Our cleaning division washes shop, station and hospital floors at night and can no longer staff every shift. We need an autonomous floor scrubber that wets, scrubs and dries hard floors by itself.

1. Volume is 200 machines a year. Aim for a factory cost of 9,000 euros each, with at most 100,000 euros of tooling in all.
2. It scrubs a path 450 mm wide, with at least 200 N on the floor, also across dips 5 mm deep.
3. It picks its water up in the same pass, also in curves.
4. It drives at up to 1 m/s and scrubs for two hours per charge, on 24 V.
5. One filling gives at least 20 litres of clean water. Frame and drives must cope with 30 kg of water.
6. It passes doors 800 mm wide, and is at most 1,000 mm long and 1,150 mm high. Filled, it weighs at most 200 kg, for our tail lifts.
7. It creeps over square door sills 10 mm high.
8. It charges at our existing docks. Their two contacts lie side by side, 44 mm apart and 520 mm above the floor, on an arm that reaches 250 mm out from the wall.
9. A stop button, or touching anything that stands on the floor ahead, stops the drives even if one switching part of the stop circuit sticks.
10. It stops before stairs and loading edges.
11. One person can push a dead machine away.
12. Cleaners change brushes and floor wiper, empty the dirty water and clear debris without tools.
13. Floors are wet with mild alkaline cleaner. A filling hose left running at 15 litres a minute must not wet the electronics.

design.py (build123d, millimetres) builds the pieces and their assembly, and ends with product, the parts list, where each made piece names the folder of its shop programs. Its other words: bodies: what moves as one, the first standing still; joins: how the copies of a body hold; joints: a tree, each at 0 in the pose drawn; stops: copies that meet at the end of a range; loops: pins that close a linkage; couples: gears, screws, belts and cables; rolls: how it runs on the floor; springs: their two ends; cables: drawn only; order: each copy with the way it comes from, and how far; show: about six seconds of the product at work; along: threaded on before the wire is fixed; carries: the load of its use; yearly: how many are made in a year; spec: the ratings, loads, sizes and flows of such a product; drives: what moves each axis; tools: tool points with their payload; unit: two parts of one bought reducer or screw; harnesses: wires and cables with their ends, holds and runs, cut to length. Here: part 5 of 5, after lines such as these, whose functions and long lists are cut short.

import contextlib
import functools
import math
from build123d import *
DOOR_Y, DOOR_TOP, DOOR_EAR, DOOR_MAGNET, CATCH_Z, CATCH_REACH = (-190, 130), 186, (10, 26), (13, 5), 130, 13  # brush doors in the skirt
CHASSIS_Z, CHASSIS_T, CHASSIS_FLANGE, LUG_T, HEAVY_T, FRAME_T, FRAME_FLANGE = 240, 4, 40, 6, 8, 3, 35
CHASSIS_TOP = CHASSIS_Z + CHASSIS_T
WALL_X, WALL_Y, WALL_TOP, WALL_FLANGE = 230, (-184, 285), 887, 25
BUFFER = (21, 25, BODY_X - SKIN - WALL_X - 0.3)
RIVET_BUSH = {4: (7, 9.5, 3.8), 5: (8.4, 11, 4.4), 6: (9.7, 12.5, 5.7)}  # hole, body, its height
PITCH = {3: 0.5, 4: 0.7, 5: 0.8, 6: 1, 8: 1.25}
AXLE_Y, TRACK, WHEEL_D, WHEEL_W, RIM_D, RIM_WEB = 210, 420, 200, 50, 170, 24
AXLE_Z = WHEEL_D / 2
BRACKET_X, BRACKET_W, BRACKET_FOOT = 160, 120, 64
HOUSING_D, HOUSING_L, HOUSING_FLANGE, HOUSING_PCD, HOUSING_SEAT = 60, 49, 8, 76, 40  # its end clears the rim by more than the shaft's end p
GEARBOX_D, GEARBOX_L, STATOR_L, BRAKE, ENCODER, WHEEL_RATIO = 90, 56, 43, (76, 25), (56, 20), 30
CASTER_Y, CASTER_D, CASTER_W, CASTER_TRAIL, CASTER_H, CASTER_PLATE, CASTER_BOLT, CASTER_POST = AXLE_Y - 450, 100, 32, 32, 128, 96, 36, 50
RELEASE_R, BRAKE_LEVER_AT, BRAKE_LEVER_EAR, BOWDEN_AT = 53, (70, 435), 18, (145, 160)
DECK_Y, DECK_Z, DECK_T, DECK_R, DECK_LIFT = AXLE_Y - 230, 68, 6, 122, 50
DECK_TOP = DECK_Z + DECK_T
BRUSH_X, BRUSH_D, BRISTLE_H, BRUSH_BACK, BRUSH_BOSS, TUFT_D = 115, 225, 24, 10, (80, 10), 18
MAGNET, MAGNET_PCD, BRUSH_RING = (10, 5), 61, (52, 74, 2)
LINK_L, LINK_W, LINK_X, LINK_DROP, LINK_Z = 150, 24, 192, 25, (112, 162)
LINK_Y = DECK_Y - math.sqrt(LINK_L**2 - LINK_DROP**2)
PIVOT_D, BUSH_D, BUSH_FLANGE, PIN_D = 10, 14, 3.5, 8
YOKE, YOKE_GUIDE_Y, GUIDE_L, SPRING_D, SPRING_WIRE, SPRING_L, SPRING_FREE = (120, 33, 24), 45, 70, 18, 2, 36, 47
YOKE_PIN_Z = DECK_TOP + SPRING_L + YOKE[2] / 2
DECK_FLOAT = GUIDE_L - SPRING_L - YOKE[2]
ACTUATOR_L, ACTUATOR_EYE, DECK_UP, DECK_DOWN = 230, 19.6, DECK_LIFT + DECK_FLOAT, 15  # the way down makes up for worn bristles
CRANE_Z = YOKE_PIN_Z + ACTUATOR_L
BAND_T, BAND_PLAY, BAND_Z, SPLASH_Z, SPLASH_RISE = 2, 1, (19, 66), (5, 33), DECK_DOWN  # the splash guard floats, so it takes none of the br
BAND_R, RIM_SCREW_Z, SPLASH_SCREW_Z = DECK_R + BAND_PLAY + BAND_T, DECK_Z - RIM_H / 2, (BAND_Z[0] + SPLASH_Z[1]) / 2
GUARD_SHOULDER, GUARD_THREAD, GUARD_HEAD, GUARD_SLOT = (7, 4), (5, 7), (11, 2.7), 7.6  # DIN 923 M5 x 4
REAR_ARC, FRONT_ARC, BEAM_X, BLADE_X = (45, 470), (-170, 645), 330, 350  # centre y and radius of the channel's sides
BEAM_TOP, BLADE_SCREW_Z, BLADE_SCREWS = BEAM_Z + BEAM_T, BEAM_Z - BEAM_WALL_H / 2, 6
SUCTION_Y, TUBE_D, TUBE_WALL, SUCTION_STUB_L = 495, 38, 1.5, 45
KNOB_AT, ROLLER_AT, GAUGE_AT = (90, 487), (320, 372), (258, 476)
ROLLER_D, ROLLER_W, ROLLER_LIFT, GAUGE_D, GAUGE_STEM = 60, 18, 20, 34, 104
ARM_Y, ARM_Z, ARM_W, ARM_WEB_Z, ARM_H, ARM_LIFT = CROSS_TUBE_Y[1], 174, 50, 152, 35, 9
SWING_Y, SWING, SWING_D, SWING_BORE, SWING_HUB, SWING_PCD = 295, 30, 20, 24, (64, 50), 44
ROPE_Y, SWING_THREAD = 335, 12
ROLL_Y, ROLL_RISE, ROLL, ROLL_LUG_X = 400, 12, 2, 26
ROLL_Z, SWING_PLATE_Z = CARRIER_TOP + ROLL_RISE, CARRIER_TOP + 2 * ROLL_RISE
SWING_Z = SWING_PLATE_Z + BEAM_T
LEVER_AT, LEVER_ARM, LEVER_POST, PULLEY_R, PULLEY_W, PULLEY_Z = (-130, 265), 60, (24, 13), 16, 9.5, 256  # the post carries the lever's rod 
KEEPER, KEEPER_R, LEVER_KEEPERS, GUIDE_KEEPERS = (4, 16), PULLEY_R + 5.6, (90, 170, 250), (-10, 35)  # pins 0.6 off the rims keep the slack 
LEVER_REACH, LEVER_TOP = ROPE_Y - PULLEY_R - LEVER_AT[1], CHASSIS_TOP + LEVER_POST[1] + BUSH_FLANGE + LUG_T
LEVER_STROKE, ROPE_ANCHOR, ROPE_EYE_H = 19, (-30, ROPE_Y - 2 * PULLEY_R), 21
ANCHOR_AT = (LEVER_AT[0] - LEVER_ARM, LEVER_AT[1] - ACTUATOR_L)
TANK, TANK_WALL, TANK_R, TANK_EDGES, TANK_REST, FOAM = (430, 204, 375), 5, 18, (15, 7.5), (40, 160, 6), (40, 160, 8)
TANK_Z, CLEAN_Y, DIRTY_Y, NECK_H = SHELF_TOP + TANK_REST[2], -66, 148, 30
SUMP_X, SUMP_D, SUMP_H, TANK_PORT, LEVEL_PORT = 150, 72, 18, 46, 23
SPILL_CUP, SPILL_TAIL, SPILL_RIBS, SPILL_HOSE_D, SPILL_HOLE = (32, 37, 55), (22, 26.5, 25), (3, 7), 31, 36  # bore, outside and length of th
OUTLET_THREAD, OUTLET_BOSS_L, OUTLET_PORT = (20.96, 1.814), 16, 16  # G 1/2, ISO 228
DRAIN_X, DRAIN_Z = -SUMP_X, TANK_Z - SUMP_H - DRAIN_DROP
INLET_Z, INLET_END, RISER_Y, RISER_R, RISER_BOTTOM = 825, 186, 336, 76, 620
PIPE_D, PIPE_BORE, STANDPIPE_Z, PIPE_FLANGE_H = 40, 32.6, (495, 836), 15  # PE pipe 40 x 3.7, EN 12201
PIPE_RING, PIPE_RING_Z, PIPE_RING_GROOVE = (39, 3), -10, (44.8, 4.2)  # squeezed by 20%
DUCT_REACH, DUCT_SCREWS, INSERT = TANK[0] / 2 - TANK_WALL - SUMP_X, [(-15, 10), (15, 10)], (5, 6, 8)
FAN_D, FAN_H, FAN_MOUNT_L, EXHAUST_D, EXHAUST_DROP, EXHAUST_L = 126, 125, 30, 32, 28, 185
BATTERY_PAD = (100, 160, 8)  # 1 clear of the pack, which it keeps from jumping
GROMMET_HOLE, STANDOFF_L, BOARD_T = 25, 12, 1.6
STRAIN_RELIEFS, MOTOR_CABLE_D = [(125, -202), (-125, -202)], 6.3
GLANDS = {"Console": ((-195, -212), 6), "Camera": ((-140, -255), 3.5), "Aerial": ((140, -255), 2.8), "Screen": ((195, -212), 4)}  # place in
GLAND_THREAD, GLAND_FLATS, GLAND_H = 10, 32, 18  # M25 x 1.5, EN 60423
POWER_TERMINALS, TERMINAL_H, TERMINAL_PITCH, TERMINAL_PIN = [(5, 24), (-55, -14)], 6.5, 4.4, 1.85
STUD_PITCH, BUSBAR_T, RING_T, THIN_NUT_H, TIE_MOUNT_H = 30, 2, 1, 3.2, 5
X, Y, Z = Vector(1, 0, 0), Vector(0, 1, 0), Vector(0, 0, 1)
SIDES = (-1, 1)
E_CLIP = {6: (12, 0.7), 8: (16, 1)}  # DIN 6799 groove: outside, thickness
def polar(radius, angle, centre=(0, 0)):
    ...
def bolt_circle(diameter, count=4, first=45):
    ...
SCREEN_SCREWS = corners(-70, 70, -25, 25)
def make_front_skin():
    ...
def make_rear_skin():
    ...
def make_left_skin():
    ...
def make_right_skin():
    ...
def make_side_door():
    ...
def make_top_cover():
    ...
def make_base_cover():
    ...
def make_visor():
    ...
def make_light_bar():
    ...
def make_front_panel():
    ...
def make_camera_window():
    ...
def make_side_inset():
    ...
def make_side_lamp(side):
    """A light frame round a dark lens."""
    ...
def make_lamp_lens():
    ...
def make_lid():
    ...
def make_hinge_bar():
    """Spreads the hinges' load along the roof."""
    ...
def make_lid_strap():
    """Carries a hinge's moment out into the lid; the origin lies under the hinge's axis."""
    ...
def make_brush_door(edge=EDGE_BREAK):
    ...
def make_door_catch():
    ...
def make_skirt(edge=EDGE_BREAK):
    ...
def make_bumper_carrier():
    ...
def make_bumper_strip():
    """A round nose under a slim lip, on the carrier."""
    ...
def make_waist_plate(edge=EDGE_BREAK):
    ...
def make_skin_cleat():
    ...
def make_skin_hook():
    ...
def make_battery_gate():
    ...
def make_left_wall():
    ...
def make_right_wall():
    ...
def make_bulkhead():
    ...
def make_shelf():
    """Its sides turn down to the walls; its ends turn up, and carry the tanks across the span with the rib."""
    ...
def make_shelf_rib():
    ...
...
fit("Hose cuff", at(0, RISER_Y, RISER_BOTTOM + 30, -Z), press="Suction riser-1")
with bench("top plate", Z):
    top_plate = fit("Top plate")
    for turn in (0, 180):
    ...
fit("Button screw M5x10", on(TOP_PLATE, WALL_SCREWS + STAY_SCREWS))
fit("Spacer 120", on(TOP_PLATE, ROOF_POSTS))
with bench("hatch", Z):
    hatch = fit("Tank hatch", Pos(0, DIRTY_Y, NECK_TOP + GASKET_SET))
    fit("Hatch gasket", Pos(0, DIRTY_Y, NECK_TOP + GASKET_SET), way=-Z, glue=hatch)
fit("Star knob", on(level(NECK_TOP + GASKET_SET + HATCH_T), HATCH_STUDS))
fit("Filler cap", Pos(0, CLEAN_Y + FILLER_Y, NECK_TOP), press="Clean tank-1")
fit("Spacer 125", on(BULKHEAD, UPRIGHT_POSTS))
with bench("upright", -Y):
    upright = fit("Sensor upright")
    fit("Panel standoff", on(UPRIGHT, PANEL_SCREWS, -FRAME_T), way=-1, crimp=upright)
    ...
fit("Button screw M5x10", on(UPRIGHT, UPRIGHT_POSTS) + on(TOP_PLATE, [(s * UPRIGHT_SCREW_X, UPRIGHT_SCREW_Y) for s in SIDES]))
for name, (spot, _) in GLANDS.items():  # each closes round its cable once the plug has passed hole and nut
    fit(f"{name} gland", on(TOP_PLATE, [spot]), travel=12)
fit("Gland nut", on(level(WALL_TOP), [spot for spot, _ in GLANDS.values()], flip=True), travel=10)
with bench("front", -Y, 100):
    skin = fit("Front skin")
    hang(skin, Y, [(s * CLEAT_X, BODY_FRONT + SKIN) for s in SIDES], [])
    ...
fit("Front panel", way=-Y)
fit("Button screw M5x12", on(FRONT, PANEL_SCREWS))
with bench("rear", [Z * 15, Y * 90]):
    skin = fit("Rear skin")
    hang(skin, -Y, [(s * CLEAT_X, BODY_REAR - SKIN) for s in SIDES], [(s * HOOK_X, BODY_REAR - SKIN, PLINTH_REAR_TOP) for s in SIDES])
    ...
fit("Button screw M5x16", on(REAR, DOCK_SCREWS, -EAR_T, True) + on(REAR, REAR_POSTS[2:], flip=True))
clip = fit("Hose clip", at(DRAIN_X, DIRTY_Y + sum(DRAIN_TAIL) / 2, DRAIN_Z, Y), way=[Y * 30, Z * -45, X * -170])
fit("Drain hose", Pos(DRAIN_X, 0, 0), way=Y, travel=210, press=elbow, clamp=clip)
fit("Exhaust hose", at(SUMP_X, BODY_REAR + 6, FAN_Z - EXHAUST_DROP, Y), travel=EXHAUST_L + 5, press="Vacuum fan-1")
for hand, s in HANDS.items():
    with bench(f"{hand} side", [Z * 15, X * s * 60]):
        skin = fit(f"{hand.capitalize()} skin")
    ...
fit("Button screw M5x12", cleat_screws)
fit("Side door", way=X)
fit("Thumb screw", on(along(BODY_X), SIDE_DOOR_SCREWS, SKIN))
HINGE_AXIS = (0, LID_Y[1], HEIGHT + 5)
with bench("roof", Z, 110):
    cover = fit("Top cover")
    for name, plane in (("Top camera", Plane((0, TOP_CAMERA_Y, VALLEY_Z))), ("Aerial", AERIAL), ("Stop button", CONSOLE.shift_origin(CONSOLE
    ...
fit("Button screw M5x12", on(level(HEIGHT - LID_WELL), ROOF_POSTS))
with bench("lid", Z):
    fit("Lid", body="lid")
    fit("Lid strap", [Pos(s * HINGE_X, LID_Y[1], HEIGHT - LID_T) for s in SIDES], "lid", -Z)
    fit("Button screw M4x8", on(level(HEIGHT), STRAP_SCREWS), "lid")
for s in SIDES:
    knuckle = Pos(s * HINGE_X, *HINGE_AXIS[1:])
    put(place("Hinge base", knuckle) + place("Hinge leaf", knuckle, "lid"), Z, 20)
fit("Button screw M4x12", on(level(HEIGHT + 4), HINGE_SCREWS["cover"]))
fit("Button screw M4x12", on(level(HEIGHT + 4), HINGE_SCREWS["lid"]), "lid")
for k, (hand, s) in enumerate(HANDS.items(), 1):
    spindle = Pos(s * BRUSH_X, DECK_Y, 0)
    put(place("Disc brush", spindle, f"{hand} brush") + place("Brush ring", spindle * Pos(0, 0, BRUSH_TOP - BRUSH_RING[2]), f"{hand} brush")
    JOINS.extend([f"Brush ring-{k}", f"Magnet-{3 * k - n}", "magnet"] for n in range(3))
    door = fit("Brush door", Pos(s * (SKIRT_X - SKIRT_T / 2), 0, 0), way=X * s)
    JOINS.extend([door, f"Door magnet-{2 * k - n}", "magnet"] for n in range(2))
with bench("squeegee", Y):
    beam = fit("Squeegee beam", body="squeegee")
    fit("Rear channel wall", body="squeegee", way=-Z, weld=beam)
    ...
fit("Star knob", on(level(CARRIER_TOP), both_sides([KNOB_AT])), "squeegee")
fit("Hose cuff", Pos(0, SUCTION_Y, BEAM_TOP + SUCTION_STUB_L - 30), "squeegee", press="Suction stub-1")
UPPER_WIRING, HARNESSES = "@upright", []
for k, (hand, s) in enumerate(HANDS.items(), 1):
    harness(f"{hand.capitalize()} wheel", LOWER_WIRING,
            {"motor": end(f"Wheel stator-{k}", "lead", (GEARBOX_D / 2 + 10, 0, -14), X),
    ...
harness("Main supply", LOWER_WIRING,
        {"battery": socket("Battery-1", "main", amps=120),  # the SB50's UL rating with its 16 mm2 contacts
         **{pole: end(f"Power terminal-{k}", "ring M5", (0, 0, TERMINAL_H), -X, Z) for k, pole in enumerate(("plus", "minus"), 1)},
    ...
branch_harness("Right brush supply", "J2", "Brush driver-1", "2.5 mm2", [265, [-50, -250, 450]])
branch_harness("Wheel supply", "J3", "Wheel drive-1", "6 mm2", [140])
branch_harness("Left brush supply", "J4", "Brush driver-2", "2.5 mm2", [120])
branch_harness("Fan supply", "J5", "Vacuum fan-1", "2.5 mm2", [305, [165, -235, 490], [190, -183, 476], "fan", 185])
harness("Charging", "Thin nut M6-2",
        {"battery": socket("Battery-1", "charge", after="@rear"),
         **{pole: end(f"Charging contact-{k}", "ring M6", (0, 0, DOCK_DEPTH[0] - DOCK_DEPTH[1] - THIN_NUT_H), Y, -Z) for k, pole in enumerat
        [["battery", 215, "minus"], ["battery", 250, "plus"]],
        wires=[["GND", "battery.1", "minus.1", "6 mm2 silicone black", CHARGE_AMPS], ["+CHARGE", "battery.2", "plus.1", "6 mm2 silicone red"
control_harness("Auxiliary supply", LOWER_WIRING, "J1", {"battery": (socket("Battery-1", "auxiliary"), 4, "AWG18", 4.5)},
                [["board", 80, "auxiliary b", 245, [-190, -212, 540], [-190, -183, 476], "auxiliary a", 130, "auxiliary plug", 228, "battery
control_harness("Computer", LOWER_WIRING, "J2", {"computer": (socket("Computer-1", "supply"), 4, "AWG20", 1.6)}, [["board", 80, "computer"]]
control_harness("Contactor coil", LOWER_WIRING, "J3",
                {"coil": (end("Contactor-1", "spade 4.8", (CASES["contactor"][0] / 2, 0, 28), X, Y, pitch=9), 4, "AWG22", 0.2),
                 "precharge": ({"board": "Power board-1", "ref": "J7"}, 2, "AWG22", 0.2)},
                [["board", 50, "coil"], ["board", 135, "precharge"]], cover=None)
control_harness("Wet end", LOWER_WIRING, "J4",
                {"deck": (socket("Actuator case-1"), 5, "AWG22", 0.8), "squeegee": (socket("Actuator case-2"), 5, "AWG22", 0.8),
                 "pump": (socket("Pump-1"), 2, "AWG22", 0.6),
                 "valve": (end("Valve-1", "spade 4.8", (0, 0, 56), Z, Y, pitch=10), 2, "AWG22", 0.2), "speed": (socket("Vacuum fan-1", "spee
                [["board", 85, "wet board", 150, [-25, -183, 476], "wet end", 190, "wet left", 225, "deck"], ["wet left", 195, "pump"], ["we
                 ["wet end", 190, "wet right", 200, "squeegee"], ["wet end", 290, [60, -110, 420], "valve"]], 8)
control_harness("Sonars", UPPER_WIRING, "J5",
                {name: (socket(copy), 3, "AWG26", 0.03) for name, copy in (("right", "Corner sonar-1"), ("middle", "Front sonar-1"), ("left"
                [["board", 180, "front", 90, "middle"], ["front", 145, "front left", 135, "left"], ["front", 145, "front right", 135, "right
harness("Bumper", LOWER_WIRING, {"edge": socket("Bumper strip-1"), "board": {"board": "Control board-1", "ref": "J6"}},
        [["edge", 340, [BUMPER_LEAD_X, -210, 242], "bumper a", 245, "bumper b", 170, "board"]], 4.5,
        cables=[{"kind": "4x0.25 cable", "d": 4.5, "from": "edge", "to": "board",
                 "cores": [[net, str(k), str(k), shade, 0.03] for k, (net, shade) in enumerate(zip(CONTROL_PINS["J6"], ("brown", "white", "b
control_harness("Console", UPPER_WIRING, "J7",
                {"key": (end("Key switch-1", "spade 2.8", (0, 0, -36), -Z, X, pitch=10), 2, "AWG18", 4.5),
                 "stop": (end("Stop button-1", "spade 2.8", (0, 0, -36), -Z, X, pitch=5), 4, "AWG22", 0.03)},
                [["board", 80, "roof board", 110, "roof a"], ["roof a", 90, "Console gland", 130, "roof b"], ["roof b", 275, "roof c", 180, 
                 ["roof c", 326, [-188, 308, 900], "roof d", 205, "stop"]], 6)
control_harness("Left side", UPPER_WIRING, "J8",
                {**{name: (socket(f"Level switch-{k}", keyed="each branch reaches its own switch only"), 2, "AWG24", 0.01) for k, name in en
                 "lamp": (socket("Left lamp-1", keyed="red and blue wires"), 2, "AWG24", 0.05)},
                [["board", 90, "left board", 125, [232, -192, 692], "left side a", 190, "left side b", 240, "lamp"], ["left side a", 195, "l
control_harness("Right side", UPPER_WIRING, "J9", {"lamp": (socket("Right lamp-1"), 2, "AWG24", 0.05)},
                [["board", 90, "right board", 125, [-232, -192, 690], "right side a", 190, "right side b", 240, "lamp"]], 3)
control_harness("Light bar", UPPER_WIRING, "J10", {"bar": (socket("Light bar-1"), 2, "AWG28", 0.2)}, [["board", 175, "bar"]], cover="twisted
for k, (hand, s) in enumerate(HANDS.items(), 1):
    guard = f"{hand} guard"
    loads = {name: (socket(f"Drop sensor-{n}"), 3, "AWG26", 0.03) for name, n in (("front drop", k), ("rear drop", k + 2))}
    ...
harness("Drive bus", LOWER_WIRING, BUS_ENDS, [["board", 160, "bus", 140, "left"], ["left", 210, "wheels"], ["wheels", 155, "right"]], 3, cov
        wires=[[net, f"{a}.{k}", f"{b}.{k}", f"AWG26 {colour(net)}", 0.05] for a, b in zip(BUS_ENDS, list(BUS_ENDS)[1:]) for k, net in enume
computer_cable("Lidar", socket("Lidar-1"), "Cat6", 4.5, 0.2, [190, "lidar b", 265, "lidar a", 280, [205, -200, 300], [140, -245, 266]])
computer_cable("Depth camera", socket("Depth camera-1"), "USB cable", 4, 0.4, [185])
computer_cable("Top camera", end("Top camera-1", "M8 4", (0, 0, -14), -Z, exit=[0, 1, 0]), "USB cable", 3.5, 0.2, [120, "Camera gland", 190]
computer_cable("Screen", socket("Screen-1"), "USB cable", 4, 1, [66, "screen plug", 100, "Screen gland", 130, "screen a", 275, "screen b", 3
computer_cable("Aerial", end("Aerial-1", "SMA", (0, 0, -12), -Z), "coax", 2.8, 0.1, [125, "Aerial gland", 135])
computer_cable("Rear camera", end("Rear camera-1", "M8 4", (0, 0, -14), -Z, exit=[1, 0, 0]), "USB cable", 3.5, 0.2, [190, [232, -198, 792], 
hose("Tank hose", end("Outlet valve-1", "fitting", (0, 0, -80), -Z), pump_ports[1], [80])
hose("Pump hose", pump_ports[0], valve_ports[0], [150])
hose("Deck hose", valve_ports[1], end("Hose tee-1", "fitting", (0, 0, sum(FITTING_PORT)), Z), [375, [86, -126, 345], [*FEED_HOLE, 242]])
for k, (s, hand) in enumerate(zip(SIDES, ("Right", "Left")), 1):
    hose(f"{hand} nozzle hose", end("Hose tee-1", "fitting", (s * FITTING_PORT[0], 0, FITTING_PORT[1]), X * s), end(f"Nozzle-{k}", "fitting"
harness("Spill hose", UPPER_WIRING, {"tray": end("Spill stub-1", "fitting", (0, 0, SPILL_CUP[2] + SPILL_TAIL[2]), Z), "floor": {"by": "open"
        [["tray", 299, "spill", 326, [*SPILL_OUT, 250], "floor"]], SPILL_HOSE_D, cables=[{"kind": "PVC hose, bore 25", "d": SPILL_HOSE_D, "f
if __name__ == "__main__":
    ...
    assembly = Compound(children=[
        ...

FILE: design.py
        *copies("Hose tee", make_hose_tee()),  # Hose tee
        *copies("Deck spring", make_deck_spring()),  # Deck spring
        *copies("Lift yoke", make_lift_yoke()),  # Lift yoke
        *copies("Guide screw", make_shoulder_screw(10, GUIDE_L)),  # Guide screw
        *copies("Nut M8", make_nut(*NUT_M8)),  # Nut M8
        *copies("Deck link", make_deck_link()),  # Deck link
        *copies("Pivot screw", make_shoulder_screw(10, 10)),  # Pivot screw
        *copies("Lift lever", make_lift_lever()),  # Lift lever
        *copies("Rope pulley", make_rope_pulley()),  # Rope pulley
        *copies("Keeper pin", make_rod(KEEPER[0] + 0.05, KEEPER[1])),  # Keeper pin
        *copies("Rod screw", make_shoulder_screw(8, 20)),  # Rod screw
        *copies("Lidar", make_lidar()),  # Lidar
        *copies("Button screw M4x8", make_button_screw(4, 8)),  # Button screw M4x8
        *copies("Pump", make_pump()),  # Pump
        *copies("Valve", make_solenoid_valve()),  # Valve
        *copies("Battery", make_battery()),  # Battery
        *copies("Battery gate", make_battery_gate()),  # Battery gate
        *copies("Button screw M5x10", make_button_screw(5, 10)),  # Button screw M5x10
        *copies("Skirt", make_skirt()),  # Skirt
        *copies("Door catch", make_door_catch()),  # Door catch
        *copies("Door magnet", make_rod(*DOOR_MAGNET)),  # Door magnet
        *copies("Brush door", make_brush_door()),  # Brush door
        *copies("Bumper carrier", make_bumper_carrier()),  # Bumper carrier
        *copies("Bumper stud", make_clinch_stud(6, 15)),  # Bumper stud
        *copies("Bumper strip", make_bumper_strip()),  # Bumper strip
        *copies("Left wall", make_left_wall()),  # Left wall
        *copies("Right wall", make_right_wall()),  # Right wall
        *copies("Brake lever base", make_brake_lever_base()),  # Brake lever base
        *copies("Brake handle", make_brake_handle()),  # Brake handle
        *copies("Button screw M6x10", make_button_screw(6, 10)),  # Button screw M6x10
        *copies("Bulkhead", make_bulkhead()),  # Bulkhead
        *copies("Board standoff", make_ring(3, 4.2, STANDOFF_L)),  # Board standoff
        *copies("Rivet bush M4x3", make_rivet_bush(4, FRAME_T)),  # Rivet bush M4x3
        *copies("Rivet bush M6x3", make_rivet_bush(6, FRAME_T)),  # Rivet bush M6x3
        *copies("Frame grommet", make_grommet(19, GROMMET_HOLE, FRAME_T)),  # Frame grommet
        *copies("Computer", make_finned_unit("computer")),  # Computer
        *copies("Wheel drive", make_finned_unit("wheel drive")),  # Wheel drive
        *copies("Brush driver", make_finned_unit("brush driver")),  # Brush driver
        *copies("Contactor", make_stud_unit("contactor", 90)),  # Contactor
        *copies("Fuse", make_stud_unit("fuse", 0)),  # Fuse
        *copies("Busbar", make_busbar()),  # Busbar
        *copies("Control board", make_control_board()),  # Control board
        *copies("Power board", make_power_board()),  # Power board
        *copies("Power terminal", make_power_terminal()),  # Power terminal
        *copies("Button screw M5x6", make_button_screw(5, 6)),  # Button screw M5x6
        *copies("Button screw M3x6", make_button_screw(3, 6)),  # Button screw M3x6
        *copies("Shelf", make_shelf()),  # Shelf
        *copies("Shelf rib", make_shelf_rib()),  # Shelf rib
        *copies("Tank rest", make_soft_pad(TANK_REST)),  # Tank rest
        *copies("Battery pad", make_soft_pad(BATTERY_PAD)),  # Battery pad
        *copies("Fan mount", make_fan_mount()),  # Fan mount
        *copies("Vacuum fan", make_vacuum_fan()),  # Vacuum fan
        *copies("Fan seal", make_fan_seal()),  # Fan seal
        *copies("Tank pad", make_soft_pad(FOAM)),  # Tank pad
        *copies("Strain relief", make_grommet(MOTOR_CABLE_D - 0.1, GROMMET_HOLE, CHASSIS_T)),  # Strain relief
        *copies("Spacer 45", make_hex_spacer(45)),  # Spacer 45
        *copies("Spacer 75", make_hex_spacer(75)),  # Spacer 75
        *copies("Spacer 80", make_hex_spacer(80)),  # Spacer 80
        *copies("Base cover", make_base_cover()),  # Base cover
        *copies("Waist plate", make_waist_plate()),  # Waist plate
        *copies("Button screw M5x12", make_button_screw(5, 12)),  # Button screw M5x12
        *copies("Clean tank", make_clean_tank()),  # Clean tank
        *copies("Outlet boss", make_outlet_boss()),  # Outlet boss
        *copies("Tank grommet", make_grommet(TUBE_D - 1, TANK_PORT, TANK_WALL)),  # Tank grommet
        *copies("Outlet valve", make_outlet_valve()),  # Outlet valve
        *copies("Switch seal", make_grommet(16.3, LEVEL_PORT, TANK_WALL)),  # Switch seal
        *copies("Level switch", make_level_switch()),  # Level switch
        *copies("Recovery tank", make_recovery_tank()),  # Recovery tank
        *copies("Drain elbow", make_drain_elbow()),  # Drain elbow
        *copies("Hose clip", make_hose_clip()),  # Hose clip
        *copies("Standpipe", make_standpipe()),  # Standpipe
        *copies("Standpipe flange", make_standpipe_flange()),  # Standpipe flange
        *copies("Pipe O-ring", make_o_ring(*PIPE_RING)),  # Pipe O-ring
        *copies("Insert M5", make_insert(*INSERT)),  # Insert M5
        *copies("Sealing washer", make_ring(5.3, 10, 1)),  # Sealing washer
        *copies("Button screw M5x14", make_button_screw(5, 14)),  # Button screw M5x14
        *copies("Float housing", make_float_housing()),  # Float housing
        *copies("Float ball", make_float_ball()),  # Float ball
        *copies("Float cage", make_float_cage()),  # Float cage
        *copies("Riser stay", make_riser_stay()),  # Riser stay
        *copies("Suction riser", make_suction_riser()),  # Suction riser
        *copies("Basket saddle", make_basket_saddle()),  # Basket saddle
        *copies("Debris basket", make_debris_basket()),  # Debris basket
        *copies("Hose cuff", make_ring(TUBE_D - 2, TUBE_D + 8, 60)),  # Hose cuff
        *copies("Top plate", make_top_plate()),  # Top plate
        *copies("Spill kerb", make_spill_kerb()),  # Spill kerb
        *copies("Spill stub", make_spill_stub()),  # Spill stub
        *copies("Hose grommet", make_grommet(SPILL_HOSE_D + 1, SPILL_HOLE, CHASSIS_T)),  # Hose grommet
        *copies("Console gland", make_cable_gland("Console")),  # Console gland
        *copies("Camera gland", make_cable_gland("Camera")),  # Camera gland
        *copies("Aerial gland", make_cable_gland("Aerial")),  # Aerial gland
        *copies("Screen gland", make_cable_gland("Screen")),  # Screen gland
        *copies("Gland nut", make_nut(GROMMET_HOLE, GLAND_FLATS, 5)),  # Gland nut
        *copies("Filler collar", make_neck_collar(CLEAN_NECK)),  # Filler collar
        *copies("Hatch collar", make_neck_collar(DIRTY_NECK)),  # Hatch collar
        *copies("Hatch stud", make_clinch_stud(8, 50)),  # Hatch stud
        *copies("Spacer 120", make_hex_spacer(120)),  # Spacer 120
        *copies("Tank hatch", make_tank_hatch()),  # Tank hatch
        *copies("Hatch gasket", make_hatch_gasket()),  # Hatch gasket
        *copies("Star knob", make_star_knob()),  # Star knob
        *copies("Filler cap", make_filler_cap()),  # Filler cap
        *copies("Spacer 125", make_hex_spacer(125)),  # Spacer 125
        *copies("Sensor upright", make_sensor_upright()),  # Sensor upright
        *copies("Panel standoff", make_ring(5, 7.1, STANDOFF_L)),  # Panel standoff
        *copies("Depth camera", make_depth_camera()),  # Depth camera
        *copies("Front skin", make_front_skin()),  # Front skin
        *copies("Skin cleat", make_skin_cleat()),  # Skin cleat
        *copies("Visor", make_visor()),  # Visor
        *copies("Light bar", make_light_bar()),  # Light bar
        *copies("Camera window", make_camera_window()),  # Camera window
        *copies("Front sonar", make_front_sonar()),  # Front sonar
        *copies("Corner sonar", make_corner_sonar()),  # Corner sonar
        *copies("Front panel", make_front_panel()),  # Front panel
        *copies("Left skin", make_left_skin()),  # Left skin
        *copies("Skin hook", make_skin_hook()),  # Skin hook
        *copies("Skin buffer", make_ring(*BUFFER)),  # Skin buffer
        *copies("Side door", make_side_door()),  # Side door
        *copies("Thumb screw", make_thumb_screw()),  # Thumb screw
        *copies("Side inset", make_side_inset()),  # Side inset
        *copies("Left lamp", make_side_lamp(1)),  # Left lamp
        *copies("Lamp lens", make_lamp_lens()),  # Lamp lens
        *copies("Right skin", make_right_skin()),  # Right skin
        *copies("Right lamp", make_side_lamp(-1)),  # Right lamp
        *copies("Rear skin", make_rear_skin()),  # Rear skin
        *copies("Rear camera", make_panel_device([(30, 8), (18, 4)], 14)),  # Rear camera
        *copies("Button screw M5x16", make_button_screw(5, 16)),  # Button screw M5x16
        *copies("Dock block", make_dock_block()),  # Dock block
        *copies("Drain clip", make_drain_clip()),  # Drain clip
        *copies("Button screw M4x14", make_button_screw(4, 14)),  # Button screw M4x14
        *copies("Lock nut M4", make_nut(4, 7, 3.2, 1.8)),  # Lock nut M4
        *copies("Charging contact", make_charging_contact()),  # Charging contact
        *copies("Thin nut M6", make_nut(6, 10, THIN_NUT_H)),  # Thin nut M6
        *copies("Drain hose", make_drain_hose()),  # Drain hose
        *copies("Exhaust hose", make_exhaust_hose()),  # Exhaust hose
        *copies("Top cover", make_top_cover()),  # Top cover
        *copies("Top camera", make_top_camera()),  # Top camera
        *copies("Panel nut", make_nut(22, 27, 5)),  # Panel nut
        *copies("Aerial", make_aerial()),  # Aerial
        *copies("Stop button", make_panel_device([(30, 10), (22, 6), (40, 12)], 36)),  # Stop button
        *copies("Key switch", make_panel_device([(30, 8), (20, 10)], 36)),  # Key switch
        *copies("Screen", make_screen()),  # Screen
        *copies("Lid foot", make_rod(10, 5)),  # Lid foot
        *copies("Rivet nut", make_rivet_nut()),  # Rivet nut
        *copies("Lid", make_lid()),  # Lid
        *copies("Hinge bar", make_hinge_bar()),  # Hinge bar
        *copies("Lid strap", make_lid_strap()),  # Lid strap
        *copies("Button screw M4x12", make_button_screw(4, 12)),  # Button screw M4x12
        *copies("Hinge base", make_hinge(1)),  # Hinge base
        *copies("Hinge leaf", make_hinge(-1)),  # Hinge leaf
        *copies("Disc brush", make_disc_brush()),  # Disc brush
        *copies("Brush ring", make_ring(*BRUSH_RING)),  # Brush ring
        *copies("Squeegee beam", make_squeegee_beam()),  # Squeegee beam
        *copies("Rear channel wall", make_rear_channel_wall()),  # Rear channel wall
        *copies("Front channel wall", make_front_channel_wall()),  # Front channel wall
        *copies("Suction stub", make_suction_stub()),  # Suction stub
        *copies("Roller stud", make_roller_stud()),  # Roller stud
        *copies("End roller", make_end_roller()),  # End roller
        *copies("Gauge fork", make_gauge_fork()),  # Gauge fork
        *copies("Gauge wheel", make_caster_wheel(GAUGE_D, 14, 6)),  # Gauge wheel
        *copies("Rear blade", make_rear_blade()),  # Rear blade
        *copies("Rear strap", make_rear_strap()),  # Rear strap
        *copies("Front blade", make_front_blade()),  # Front blade
        *copies("Front strap", make_front_strap()),  # Front strap
    ])

# ---------------------------------------------------------------- The product

STEEL, STAINLESS, ALUMINIUM, PROFILE, ACETAL = "mild steel S235", "stainless steel 304", "aluminium 6061-T6", "aluminium 6063-T6", "acetal (POM)"
SILVER, BLACK = "#b6b8bc paint", "#17181a paint"


def made(material, finish, *names, **more):
    return {name: {"folder": name.lower().replace(" ", "_"), "material": material, "finish": finish, **more} for name in names}


def bought(what, grams, finish="black plastic", *threads, **more):
    return {"bought": what, "grams": grams, "finish": finish, **({"threads": list(threads)} if threads else {}), **more}


def thread(male, size, z0, z1, spot=(0, 0), pitch=None):
    return {"male": male, "d": size, "pitch": pitch or PITCH[size], "from": [*spot, z0], "to": [*spot, z1]}


def standard(what, finish="stainless steel"):
    return {"bought": what, "finish": finish}


def shoulder_screw(diameter, length, grams):
    size, reach = SHOULDER_SCREW[diameter][:2]
    return bought(f"shoulder screw ISO 7379 {diameter} x {length}, M{size}", grams, "stainless steel", thread(True, size, 0, -reach), material=STAINLESS)


def hinge(name, on_body, moves, spot, axis, **more):
    return {"name": name, "type": "hinge", "on": on_body, "moves": moves, "at": tuple(spot), "axis": tuple(axis), **more}


def slide(name, on_body, moves, spot, axis, travel, **more):
    return {**hinge(name, on_body, moves, spot, axis, **more), "type": "slide", "range": travel}


def lever_angle(length):
    """Between the lift lever's arm and the line to the anchor post, at this length of the actuator."""
    span = math.hypot(LEVER_ARM, ACTUATOR_L)
    return math.degrees(math.acos((span**2 + LEVER_ARM**2 - length**2) / (2 * span * LEVER_ARM)))

def lift_rope():
    z, turn = LEVER_TOP + PIVOT_D / 2, (LEVER_AT[0], ROPE_Y - PULLEY_R)
    return [["frame", [ROPE_ANCHOR[0] - 10, ROPE_ANCHOR[1], CHASSIS_TOP + ROPE_EYE_H], [-1, 0, 0.1]],
            *[["lever", [*polar(PULLEY_R, a, turn), z], [*polar(1, a - 90), 0]] for a in (270, 225, 180, 135, 90)],
            *[["frame", [polar(PULLEY_R, a)[0] - PULLEY_R, ROPE_Y, PULLEY_Z + polar(PULLEY_R, a)[1]], [polar(1, a - 90)[0], 0, polar(1, a - 90)[1]]] for a in (90, 45, 0)],
            ["squeegee arm", [0, ROPE_Y, ARM_WEB_Z + FRAME_T + 30], [0, 0, -1]]]


WHEEL_UNIT = "planetary gearbox motor 30:1, brushless 24 V 250 W 3000 rpm, with spring brake, its hand release and 1024-line encoder"
BRUSH_UNIT = "brushless gear motor 24 V 180 W, 12:1, 250 rpm, IP65"
DISC_UNIT = "disc brush 225, flared nylon bristles, polypropylene back with water cup and moulded-in steel ring"
ACTUATOR_UNIT = "self-locking linear actuator 24 V 20 W, 500 N, 10 mm/s, stroke 75, with potentiometer and bushed eyes"
CASTER_UNIT, GAUGE_UNIT, HINGE_UNIT = "swivel castor 100 x 32, 150 kg", "fixed stainless stem castor 34 x 14, M8", "torque hinge 1.5 N m"
LEVER_UNIT = "brake release lever with detents at both ends, switch and Bowden cable"
FLOAT_RISE = BALL_SHUT - BALL_REST
RELEASE_X = BRACKET_X - HEAVY_T - GEARBOX_L - STATOR_L - BRAKE[1] / 2 + 4
FIRST_LINK, *OTHER_LINKS = LINKS

product = {
    "name": "Autonomous floor scrubber 450",
    "yearly": 200,
    "pieces": {
        **made("ABS", SILVER, "Front skin", "Rear skin", "Left skin", "Right skin", "Top cover", "Base cover", "Lid", "Side door"),
        **made("ABS", "black plastic", "Skin buffer"),
        **made("ABS", "#a2a2a1 paint", "Front panel", "Side inset"),
        **made("ABS", "#0c0d0f plastic", "Visor"),
        **made("acrylic", "#14161a plastic", "Camera window", "Lamp lens"),
        **made(STEEL, "#4d504f paint", "Skirt", "Brush door", "Door catch"),
        **made(STEEL, BLACK, "Chassis", "Cross tube", "Caster post", "Caster gusset", "Caster foot", "Link hanger", "Arm hanger", "Actuator crane", "Pulley lug", "Rope lug",
               "Lever post", "Anchor post", "Tray sleeper", "Battery tray", "Left wall", "Right wall", "Shelf", "Top plate", "Sensor upright", "Waist plate", "Bumper carrier",
               "Corner leg", "Centring fork", "Shelf rib", "Spill kerb", "Spill stub"),
        **made("structural steel S355", BLACK, "Drive bracket"),
        **made(STEEL, "zinc steel", "Bulkhead", "Battery gate", "Lift lever"),
        **made(STAINLESS, "stainless steel", "Deck plate", "Deck rim", "Deck lug", "Deck link", "Splash band", "Splash strap", "End washer", "Squeegee arm", "Swing post", "Stop plate",
               "Squeegee carrier", "Rear strap", "Suction riser", "Riser stay", "Deck spring", "Swing plate", "Roll lug", "Roll cheek", "Centring finger", "Hinge bar", "Lid strap"),
        **made(STAINLESS, BLACK, "Squeegee beam", "Rear channel wall", "Front channel wall", "Suction stub", "Roller stud", "Front strap"),
        **made("stainless steel 303", "stainless steel", "Wheel shaft", "Seal sleeve", "Clevis pin", "Arm pin"),
        **made(ALUMINIUM, "anodised aluminium", "Bearing housing", "Wheel rim", "Swing hub", "Brush hub"),
        **made(PROFILE, "aluminium", "Skin cleat", "Skin hook"),
        **made(ACETAL, "white plastic", "Link bush", "Swing bush", "Rope pulley", "Lift yoke"),
        **made(ACETAL, "#8d8f92 plastic", "End roller"),
        **made("rubber NBR", "#7a2428 rubber", "Rear blade"),
        **made("rubber NBR", "black rubber", "Front blade", "Splash skirt"),
        **made("HDPE", "#dfe3e6 plastic", "Clean tank"),
        **made("HDPE", "#55595e plastic", "Recovery tank"),
        **made("HDPE", "black plastic", "Standpipe", "Standpipe flange"),
        **made("rubber EPDM", "black rubber", "Tank rest", "Filler collar", "Hatch collar"),
        **made("foam", "black foam", "Tank pad", "Battery pad", "Hatch gasket", "Fan seal"),
        **made("acrylic", "clear", "Tank hatch"),
        **made("PA12", "black plastic", "Float housing", "Float cage", "Basket saddle", "Debris basket", "Drain clip", "Dock block"),
        **made("brass C360", "nickel", "Charging contact"),
        **made("copper", "copper", "Busbar"),
        **made("FR4", "green", "Control board", "Power board"),
        "Wheel gearbox": bought(WHEEL_UNIT, 1300, "aluminium", *[thread(False, 6, 0, -14, p) for p in bolt_circle(HOUSING_PCD)]),
        "Planet carrier": bought(WHEEL_UNIT, 250, "steel"),
        "Wheel stator": bought(WHEEL_UNIT, 900, BLACK),
        "Wheel rotor": bought(WHEEL_UNIT, 550, "steel"),
        "Wheel brake": bought(WHEEL_UNIT, 600, "zinc steel"),
        "Wheel encoder": bought(WHEEL_UNIT, 60),
        # Two rings make one sealed bearing, without its balls
        "Bearing inner ring": standard("BEARING 6204", "steel"),
        "Bearing outer ring": standard("BEARING 6204", "steel"),
        "Shaft seal": bought("radial shaft seal DIN 3760 25 x 40 x 7", 9, "black rubber", material="rubber NBR"),
        "Tyre": bought("polyurethane tyre band 200 x 50, bore 170, for bonding", 520, "#6f7173 rubber", material="TPU"),
        "Caster plate": bought(CASTER_UNIT, 420, "zinc steel"),
        "Caster fork": bought(CASTER_UNIT, 380, "zinc steel"),
        "Caster wheel": bought(CASTER_UNIT, 330, "#6f7173 plastic"),
        "Brush motor": bought(BRUSH_UNIT, 2900, BLACK),
        "Brush shaft": bought(BRUSH_UNIT, 280, "stainless steel"),
        "Disc brush": bought(DISC_UNIT, 520, "#2c3f66 plastic", material="PP"),
        "Brush ring": bought(DISC_UNIT, 38, "zinc steel", material=STEEL),
        "Actuator case": bought(ACTUATOR_UNIT, 750, "aluminium"),
        "Actuator rod": bought(ACTUATOR_UNIT, 150, "stainless steel"),
        "Nozzle": bought("push-in swivel elbow 6, M6, with a jet of 1.2", 16, "stainless steel", thread(True, 6, 0, -DECK_T), material=STAINLESS),
        "Hose tee": bought("push-in tee 6 on an M6 stud", 28, "stainless steel", thread(True, 6, 0, -DECK_T), material=STAINLESS),
        "Skid": bought("ribbed glide for square tube 40 x 3", 24, material="PA6"),
        "Brake lever base": bought(LEVER_UNIT, 130, "zinc steel"),
        "Brake handle": bought(LEVER_UNIT, 40, "#c0281e plastic"),
        "Keeper pin": bought("spring pin ISO 8752 4 x 16", 1, "stainless steel", material="stainless spring steel 301"),
        "Door magnet": bought("neodymium pot magnet 13 x 5, 50 N", 5, "nickel"),
        "Thumb screw": bought("knurled thumb screw DIN 464 M4 x 10", 8, "stainless steel", thread(True, 4, 0, -10), material=STAINLESS),
        "Outlet boss": bought("spin-weld boss G 1/2, polyethylene", 11, "#dfe3e6 plastic", thread(False, OUTLET_THREAD[0], -OUTLET_BOSS_L, 0, pitch=OUTLET_THREAD[1]), material="HDPE"),
        "Drain elbow": bought("weld-on elbow with hose tail 32, polyethylene", 42, material="HDPE"),
        "Hose clip": bought("worm-drive hose clip DIN 3017 25-40 x 12", 22, "stainless steel", material=STAINLESS),
        "Drop sensor": bought("sealed laser drop sensor 5 V 0.15 W, open collector, on while it sees the floor, M8 socket", 18),
        "Rear camera": bought("wide-angle docking camera, USB 5 V 1 W, M22 stem", 35, "black plastic", thread(True, 22, 0, -14, pitch=1.5)),
        "Gauge fork": bought(GAUGE_UNIT, 60, "stainless steel", thread(True, 8, 43, GAUGE_STEM)),
        "Gauge wheel": bought(GAUGE_UNIT, 14, "#8d8f92 plastic"),
        "Bumper strip": bought("safety edge with two normally closed contact chains and an M8 socket, rubber profile 50 x 26", 650, "#1b2030 rubber", material="rubber EPDM"),
        "Battery": bought("LiFePO4 battery pack 24 V 60 Ah with protection (BMS), thermistor, sealed main switch, pull handle, switched and fused 30 A charge port and fused 7.5 A auxiliary output", 14000, "#25436e plastic"),
        "Vacuum fan": bought("brushless bypass vacuum fan 24 V 280 W, 12 kPa, with driver and silencer", 1700, "aluminium"),
        "Pump": bought("diaphragm pump 24 V 15 W, 0.6 L/min, IP65 with an M8 socket", 600),
        "Valve": bought("solenoid valve 24 V 5 W, normally closed", 130),
        "Outlet valve": bought("shut-off valve with strainer bowl, G 1/2, polypropylene", 110, "black plastic", thread(True, OUTLET_THREAD[0], 0, 14, pitch=OUTLET_THREAD[1]), material="PP"),
        "Level switch": bought("side-entry float switch, reed contact", 25, material="PP"),
        # It lifts with 0.7 N under water; air would lift it from 44 L/s, twice what the fan draws
        "Float ball": bought("thick-walled hollow float ball 60", 40, "white plastic", material="PP"),
        "Pipe O-ring": {**standard("ORING 39x3", "black rubber"), "material": "rubber NBR"},
        "Insert M5": standard("INSERT M5x8", "brass"),
        "Sealing washer": standard("NYLON M5", "white plastic"),
        "Filler cap": bought("vented filler plug 70", 55, "#2f6fb3 rubber", material="rubber EPDM"),
        "Drain hose": bought("drain hose 38 x 32 with cap", 280, "black rubber", material="rubber EPDM"),
        "Hose cuff": bought("suction hose cuff 38", 40, "#6f7173 rubber", material="TPU"),
        "Switch seal": bought("sealing grommet 17 for a hole of 23", 3, "black rubber", material="rubber EPDM"),
        "Tank grommet": bought("pipe grommet 38 for a hole of 46", 9, "black rubber", material="rubber EPDM"),
        "Chassis grommet": bought("cable grommet 19 for a hole of 25 in 4 mm", 3, "black rubber", material="rubber EPDM"),
        "Frame grommet": bought("cable grommet 19 for a hole of 25 in 3 mm", 3, "black rubber", material="rubber EPDM"),
        "Hose grommet": bought("grommet 32 for a hole of 36 in 4 mm", 4, "black rubber", material="rubber EPDM"),
        **{f"{name} gland": bought(f"split cable gland M25 x 1.5, IP66, with face seal and an insert for a cable of {cable}", 14, "black plastic",
                                   thread(True, GROMMET_HOLE, 0, -GLAND_THREAD, pitch=1.5), material="PA6") for name, (_, cable) in GLANDS.items()},
        "Gland nut": bought("gland lock nut M25 x 1.5", 3, "black plastic", thread(False, GROMMET_HOLE, 0, 5, pitch=1.5), material="PA6"),
        "Strain relief": bought("split strain relief bushing for a cable of 6.3 and a hole of 25", 5, "black rubber", material="rubber EPDM"),
        "Tie mount": bought("adhesive cable tie mount 19 x 19", 1, "white plastic", material="PA6"),
        "Computer": bought("fanless navigation computer 24 V 25 W with Wi-Fi, CAN and PoE", 950, "#2a2c30 paint", material=ALUMINIUM),
        "Wheel drive": bought("two-channel brushless servo drive 24 V 2 x 20 A, CAN, brake outputs, torque-off and forward-enable inputs", 520, "#2a2c30 paint", material=ALUMINIUM),
        "Brush driver": bought("brushless motor driver 24 V 15 A, CAN, torque-off input", 260, "#2a2c30 paint", material=ALUMINIUM),
        "Contactor": bought("DC contactor 100 A with mirror contact, coil 24 V 4 W", 220, "black plastic", *[thread(True, 6, 40, 53, p) for p in bolt_circle(STUD_PITCH, 2, 90)]),
        "Fuse": bought("bolt-down fuse 60 A in its holder", 70, "black plastic", *[thread(True, 6, 40, 53, p) for p in bolt_circle(STUD_PITCH, 2, 0)]),
        "Power terminal": bought("solder-in screw terminal M5, 85 A, tinned brass", 5, "nickel", thread(False, 5, TERMINAL_H, 0.5), material="brass C360"),
        "Lidar": bought("planar laser scanner, 270 degrees, PoE 4 W", 160),
        "Depth camera": bought("stereo depth camera in a tilting mount, USB 5 V 2 W", 80),
        "Top camera": bought("wide-angle camera, USB 5 V 1 W, M22 stem", 70, "black plastic", thread(True, 22, 0, -14, pitch=1.5)),
        "Aerial": bought("low-profile Wi-Fi and 4G aerial, M22 stem", 70, "black plastic", thread(True, 22, 0, -12, pitch=1.5)),
        "Stop button": bought("emergency stop button 22 mm, two break contacts", 60, "#c0281e plastic", thread(True, 22, 0, -36, pitch=1.5)),
        "Key switch": bought("key switch 22 mm, one make contact", 60, "black plastic", thread(True, 22, 0, -36, pitch=1.5)),
        "Panel nut": bought("panel nut M22 x 1.5", 3, "black plastic", thread(False, 22, 0, 5, pitch=1.5)),
        "Screen": bought("7 inch touch screen with loudspeaker, USB-C 5 V 5 W", 380, "black plastic", *[thread(False, 4, 0, 8, p) for p in SCREEN_SCREWS]),
        "Front sonar": bought("ultrasonic sensor 12, 5 V, sealed", 6),
        "Corner sonar": bought("twin ultrasonic sensor, 5 V, sealed", 16, "#33363a plastic"),
        "Light bar": bought("polyurethane-potted LED light bar 24 V 4 W", 20, "#8b9094 plastic", material="TPU"),
        "Left lamp": bought("LED marker lamp 24 V 1 W, left", 22, "#d5d8da plastic"),
        "Right lamp": bought("LED marker lamp 24 V 1 W, right", 22, "#d5d8da plastic"),
        "Hinge base": bought(HINGE_UNIT, 30, "stainless steel"),
        "Hinge leaf": bought(HINGE_UNIT, 25, "stainless steel"),
        "Rivet nut": bought("flush rivet nut M4", 0.5, "stainless steel", thread(False, 4, 0, -9)),
        "Lid foot": standard("FOOT 10x5", "black rubber"),
        "Star knob": bought("star knob 34, M8 insert", 18, "black plastic", thread(False, 8, 0, 16)),
        "Eye bolt": bought("eye bolt M6", 22, "stainless steel", thread(True, 6, 0, -13), material=STAINLESS),
        "Key 5x20": bought("parallel key DIN 6885 A 5 x 5 x 20", 4, "stainless steel"),
        "Key 6x18": bought("parallel key DIN 6885 A 6 x 6 x 18", 5, "stainless steel"),
        "Pivot screw": shoulder_screw(10, 10, 22),
        "Guide screw": shoulder_screw(10, GUIDE_L, 55),
        "Rod screw": shoulder_screw(8, 20, 16),
        "Guard screw": bought("pan head shoulder screw DIN 923 M5 x 4", 4, "stainless steel", thread(True, GUARD_THREAD[0], 0, -GUARD_THREAD[1]), material=STAINLESS),
        "Set screw": standard("ISO4026 M5x10"),
        "Fan mount": bought("anti-vibration mount 20 x 30, two M6 sockets", 20, "black rubber", thread(False, 6, 0, -8), thread(False, 6, -FAN_MOUNT_L, 8 - FAN_MOUNT_L)),
        "Exhaust hose": bought("exhaust hose 33 x 185 with grille", 55, "black rubber", material="rubber EPDM"),
        "Magnet": bought("epoxy-coated neodymium magnet N42 10 x 5", 3, "black paint"),
        "Stop pin": bought("hardened stainless dowel pin ISO 8734 8 m6 x 28", 11, "stainless steel", material="stainless steel 420"),
        **{f"Rivet bush M{size}x{wall}": bought(f"stainless rivet bush M{size} for sheet of {wall}", size - 2, "stainless steel", thread(False, size, 0, -wall - RIVET_BUSH[size][2]), material=STAINLESS)
           for size, wall in ((4, FRAME_T), (5, FRAME_T), (6, FRAME_T), (5, CHASSIS_T), (6, CHASSIS_T))},
        **{name: bought(f"self-clinching stud M{size} x {length}", grams, "stainless steel", thread(True, size, FRAME_T, length), material=STAINLESS)
           for name, size, length, grams in (("Bumper stud", 6, 15, 3), ("Hatch stud", 8, 50, 17))},
        **{name: bought(f"self-clinching standoff M{size} x {STANDOFF_L}", grams, "zinc steel", thread(False, size, STANDOFF_L, 0), material=STEEL)
           for name, size, grams in (("Board standoff", 3, 0.7), ("Panel standoff", 5, 2))},
        "Thin nut M6": standard("ISO4035 M6", "brass"),
        "Nut M8": standard("ISO4032 M8"),
        **{f"Lock nut M{size}": standard(f"ISO10511 M{size}") for size in (4, 6)},
        **{f"E-clip {size}": standard(f"DIN6799 {size}") for size in E_CLIP},
        **{name: standard(f"{norm} {name.split()[-1]}") for kind, norm in (("Cap screw", "ISO4762"), ("Button screw", "ISO7380")) for name in PLACES if name.startswith(kind)},
        **{f"Spacer {length}": bought(f"hexagon spacer M5 x {length}, male and female", round(0.65 * length), "zinc steel", thread(True, 5, 0, -8), thread(False, 5, length, length - 14), material=STEEL)
           for length in (45, 75, 80, 120, 125)},
    },
    "bodies": BODIES,
    "joins": JOINS,
    "joints": [
        *[hinge(f"{hand} {part}", "frame", f"{hand} {part}", (s * x, AXLE_Y, AXLE_Z), X) for hand, s in HANDS.items() for part, x in (("wheel", TRACK / 2), ("rotor", 80))],
        hinge("caster swivel", "frame", "caster fork", (0, CASTER_Y, CASTER_H - 16), Z),
        hinge("caster wheel", "caster fork", "caster wheel", (0, CASTER_Y + CASTER_TRAIL, CASTER_D / 2), X),
        *[hinge(body, "frame", body, (s * LINK_X, LINK_Y, z + LINK_DROP), X) for body, (s, z) in LINKS.items()],
        hinge("deck pivot", FIRST_LINK, "deck", (LINK_X, DECK_Y, LINK_Z[0]), X),
        slide("deck float", "deck", "yoke", (0, DECK_Y, YOKE_PIN_Z), Z, [-5, DECK_FLOAT]),
        *[slide(f"{hand} splash guard", "deck", f"{hand} splash guard", (s * BRUSH_X, DECK_Y, RIM_SCREW_Z), Z, [0, SPLASH_RISE], holds_by="load") for hand, s in HANDS.items()],
        hinge("deck actuator eye", "frame", "deck actuator case", (0, DECK_Y, CRANE_Z), X),
        slide("deck lift", "deck actuator case", "deck actuator rod", (0, DECK_Y, CRANE_Z - 120), Z, [-DECK_DOWN, DECK_UP], after={"deck float": DECK_FLOAT}),
        *[hinge(f"{hand} brush", "deck", f"{hand} brush", (s * BRUSH_X, DECK_Y, DECK_TOP), Z * -s) for hand, s in HANDS.items()],
        hinge("squeegee actuator eye", "frame", "squeegee actuator case", (*ANCHOR_AT, LEVER_TOP + 10), Z),
        slide("squeegee actuator", "squeegee actuator case", "squeegee actuator rod", (ANCHOR_AT[0], ANCHOR_AT[1] + 120, LEVER_TOP + 10.1), -Y, [0, LEVER_STROKE]),
        hinge("lever", "frame", "lever", (*LEVER_AT, LEVER_TOP), Z),
        *[hinge(body, carrier, body, spot.position, Plane(spot).z_dir) for body, (spot, carrier) in PULLEYS.items()],
        hinge("squeegee lift", "frame", "squeegee arm", (0, ARM_Y, ARM_Z), X, range=[0, ARM_LIFT]),
        hinge("squeegee swing", "squeegee arm", "swing", (0, SWING_Y, SWING_Z), Z, range=[-SWING, SWING]),
        hinge("squeegee roll", "swing", "squeegee", (0, ROLL_Y, ROLL_Z), Y, range=[-ROLL, ROLL], after={"squeegee actuator": LEVER_STROKE}),
        *[hinge(f"{hand} roller", "squeegee", f"{hand} roller", (s * ROLLER_AT[0], ROLLER_AT[1], BEAM_TOP + ROLLER_LIFT), Z) for hand, s in HANDS.items()],
        *[hinge(f"{hand} gauge wheel", "squeegee", f"{hand} gauge wheel", (s * GAUGE_AT[0], GAUGE_AT[1], GAUGE_D / 2), X) for hand, s in HANDS.items()],
        # The ball rolls freely in its cage
        slide("float", "frame", "float", float_seat.position + Z * BALL_REST, Z, [0, FLOAT_RISE], holds_by="load"),
        hinge("lid", "frame", "lid", HINGE_AXIS, -X, range=[0, 90], holds_by=["Hinge base-1", "Hinge leaf-1"]),
        hinge("brake release", "frame", "brake handle", brake_lever.origin + X * 10, -X, range=[0, 90], holds_by=["Brake lever base-1", "Brake handle-1"]),
    ],
    "loops": [
        *[{"between": [body, "deck"], "at": [LINKS[body][0] * LINK_X, DECK_Y, LINKS[body][1]], "axis": [1, 0, 0]} for body in OTHER_LINKS],
        {"between": ["deck actuator rod", "yoke"], "at": [0, DECK_Y, YOKE_PIN_Z], "axis": [1, 0, 0]},
        {"between": ["squeegee actuator rod", "lever"], "at": [ANCHOR_AT[0], LEVER_AT[1], LEVER_TOP + 10], "axis": [0, 0, 1]},
    ],
    "couples": [
        *[{"follows": f"{hand} rotor", "drive": f"{hand} wheel", "ratio": WHEEL_RATIO, "between": [f"Wheel rotor-{k}", f"Planet carrier-{k}"], "unit": True} for k, hand in enumerate(HANDS, 1)],
        # The rope is cut 10 mm long so that the beam follows dips and blade wear; 6 mm more of the actuator's 75 take this up first
        {"follows": "squeegee lift", "drive": "lever", "ratio": ARM_LIFT / (lever_angle(ACTUATOR_L) - lever_angle(ACTUATOR_L - LEVER_STROKE)), "cable": True},
    ],
    "stops": [
        *[{"joint": "squeegee swing", "at": s * SWING, "between": ["Stop pin-1", "Stop plate-1"]} for s in SIDES],
        *[{"joint": "squeegee roll", "at": s * ROLL, "between": ["Roll lug-1", "Swing plate-1"]} for s in SIDES],
        *[{"joint": "brake release", "at": angle, "between": ["Brake handle-1", "Brake lever base-1"]} for angle in (0, 90)],
        *[{"joint": f"{hand} splash guard", "at": rise, "between": [f"Splash band-{k}", f"Guard screw-{5 * k}"]} for k, hand in enumerate(HANDS, 1) for rise in (0, SPLASH_RISE)],
        {"joint": "float", "at": 0, "between": ["Float ball-1", "Float cage-1"]},
        {"joint": "float", "at": FLOAT_RISE, "between": ["Float ball-1", "Float housing-1"]},
        {"joint": "lid", "at": 0, "between": ["Lid-1", "Lid foot-1"]},
        {"joint": "lid", "at": 90, "between": ["Hinge leaf-1", "Hinge base-1"]},
    ],
    "springs": [{"copy": f"Deck spring-{k}", "from": ["deck", tuple(seat.position)], "to": ["yoke", tuple(seat.position + Z * SPRING_L)]} for k, seat in enumerate(guides, 1)],
    "drives": [
        *[{"joint": f"{hand} wheel", "by": [f"Wheel stator-{k}", f"Wheel rotor-{k}"], "rated": 20, "peak": 30, "speed": 575, "brake": True} for k, hand in enumerate(HANDS, 1)],
        *[{"joint": f"{hand} brush", "by": [f"Brush motor-{k}", f"Brush shaft-{k}"], "rated": 6, "peak": 9, "speed": 1500} for k, hand in enumerate(HANDS, 1)],
        # The actuators have no brake: their screws lock themselves
        *[{"joint": joint, "by": [f"Actuator case-{k}", f"Actuator rod-{k}"], "rated": 500, "peak": 600, "speed": 10, "brake": True} for k, joint in enumerate(("deck lift", "squeegee actuator"), 1)],
    ],
    "tools": [{"on": "Clean tank-1", "at": [0, CLEAN_Y, TANK_Z + TANK[2] / 2], "payload_kg": 30}],
    "carries": [{"on": ["Shelf-1"], "newtons": 300}],
    "rolls": {"along": [0, -1, 0], "wheels": [["left wheel", "Tyre-1"], ["right wheel", "Tyre-2"], ["caster wheel", "Caster wheel-1"]]},

    # Rails, all from the 24 V battery, whose main switch is reached through the hose slot:
    #   +24M, 54 A with every motor at its rating, 28 A when scrubbing on the level: main socket, 60 A fuse, contactor, power board ("Main supply", 16 mm2).
    #     Blade fuses feed the wheel drive (24 A, 35 A for seconds, fuse 30 A, "Wheel supply", 6 mm2), each brush driver (9 A, 13 A for seconds, fuse 15 A,
    #     "Left brush supply", "Right brush supply", 2.5 mm2) and the fan (12 A, fuse 15 A, "Fan supply", 2.5 mm2).
    #   +24V, 4.5 A: auxiliary socket, 5 A fuse on the control board, key switch ("Auxiliary supply", "Console").
    #   +24S, 2.6 A: +24V through both stop relays. +24E, 0.4 A: +24S through a resettable fuse.
    #   +5V, 0.5 A, and +3V3, 0.2 A: converters on the control board. USB 5 V and PoE: from the computer ("Computer").
    # Loads: wheel motors, brakes and encoders on the wheel drive ("Left wheel", "Right wheel"); brush motors on their drivers ("Left brush", "Right brush");
    #   all three drivers on CAN ("Drive bus"). On +24S, both actuators on DRV8871 bridges with their potentiometers on analogue inputs, and pump and valve
    #   on low-side switches, as is the fan's speed ("Wet end"). Level switches and lamps: "Left side", "Right side", "Light bar". Front sonars: "Sonars".
    #   Four drop sensors, two rear sonars and the brake lever's switch on inputs of the controller ("Left guard", "Right guard"). Lidar, cameras, screen and
    #   aerial plug into the computer by cables of their names. The dock contacts reach the battery's switched and fused 30 A charge port by "Charging" (6 mm2).
    # Stop: two channels of opposite polarity, each through the stop button ("Console") and the bumper ("Bumper"), hold two force-guided relays. Their
    #   contacts, in series, feed +24S and with it +24E: the contactor's coil ("Contactor coil") and the drivers' torque-off inputs ("Drive bus").
    #   The contactor's mirror contact reports a weld. Without +24M the wheel brakes close; the lever behind the side door frees both.
    # Backing off: once a bump has stopped the robot, the controller closes two more force-guided relays. They bridge the bumper, never the stop button, and their
    #   break contacts open the wheel drive's forward-enable input ("Drive bus"), so both wheels can only reverse, also if a relay welds. It backs 100 mm at 0.1 m/s.
    # Precharge: +24PRE is +24E through the controller's switch and a 0.2 A resettable fuse, and reaches +24M by 33 ohms, 7 W (5.3 W where the fuse trips).
    #   The controller reads +24M as RAIL ("Contactor coil"): at 18 V it closes the contactor, and in any case it ends the precharge after 1 s.
    # The robot runs at 1 m/s only over floor that the depth camera has seen; elsewhere and in reverse at 0.2 m/s, from which it stops within the drop sensors' lead.
    "cables": [
        {"d": 2, "finish": "stainless steel", "through": lift_rope()},  # wire rope 7 x 19, without its two swaged loops
        # The Bowden sheath bears on one brake's release and its wire pulls the other's, so both open together; their 3 mm of travel is left out
        {"d": 5, "finish": "black plastic", "through": [["frame", tuple(brake_lever.from_local_coords(BOWDEN_SEAT)), [0, 0, -1]], ["frame", [WALL_X, 125, 310], [-1, 0.7, -0.2]],
                                                        ["frame", [*BOWDEN_AT, CHASSIS_Z], [0, 0, -1]], ["frame", [RELEASE_X, AXLE_Y - RELEASE_R, AXLE_Z], [-1, 0, 0]]]},
        {"d": 1.5, "finish": "stainless steel", "through": [["frame", [s * RELEASE_X, AXLE_Y - RELEASE_R, AXLE_Z], [1, 0, 0]] for s in SIDES]},
        {"d": TUBE_D - 1, "finish": "#6f7173 rubber",  # corrugated suction hose, bought with its cuffs
         "through": [["squeegee", [0, SUCTION_Y, BEAM_TOP + SUCTION_STUB_L + 15], [0, 0, 1]], ["frame", [0, RISER_Y, RISER_BOTTOM - 15], [0, 0, 1]]]},
    ],
    "harnesses": HARNESSES,
    "order": BENCHES[0],
    "show": [
        {"move": {"roll": 600, "left brush": 1080, "right brush": 1080, "squeegee swing": 18}, "seconds": 2},
        {"move": {"roll": 1000, "left brush": 1800, "right brush": 1800, "squeegee swing": 0}, "seconds": 1.3},
        {"move": {"deck lift": DECK_UP, "deck float": DECK_FLOAT, "squeegee actuator": LEVER_STROKE}, "seconds": 1.2},
        {"move": {"roll": 700, "caster swivel": 180}, "seconds": 1.5},
        {"move": {"lid": 80}, "seconds": 0.8},
    ],
    "spec": {"size": [2 * BLADE_X, 885, None], "volts": 24, "watts": 750, "run_hours": 2,  # scrubbing on the level: wheels 100 W, brushes 300, fan 280, the rest 70
             "grams": 130000,
             "flows": [{"of": "air", "bar": 0.12, "in": [0, RISER_Y, RISER_BOTTOM + 5], "out": [SUMP_X, DIRTY_Y, STANDPIPE_Z[0] + 5], "open": {"float": 0}, "shut": {"float": FLOAT_RISE}},
                       {"of": "water", "bar": 0.04, "in": [0, CLEAN_Y, TANK_Z + 50], "out": [SUMP_X, CLEAN_Y, TANK_Z - SUMP_H - OUTLET_BOSS_L - 76]},
                       {"of": "water", "bar": 0.03, "in": [0, DIRTY_Y, TANK_Z + 50], "out": [DRAIN_X, DRAIN_Y, DRAIN_TOP - 10]}]},
}
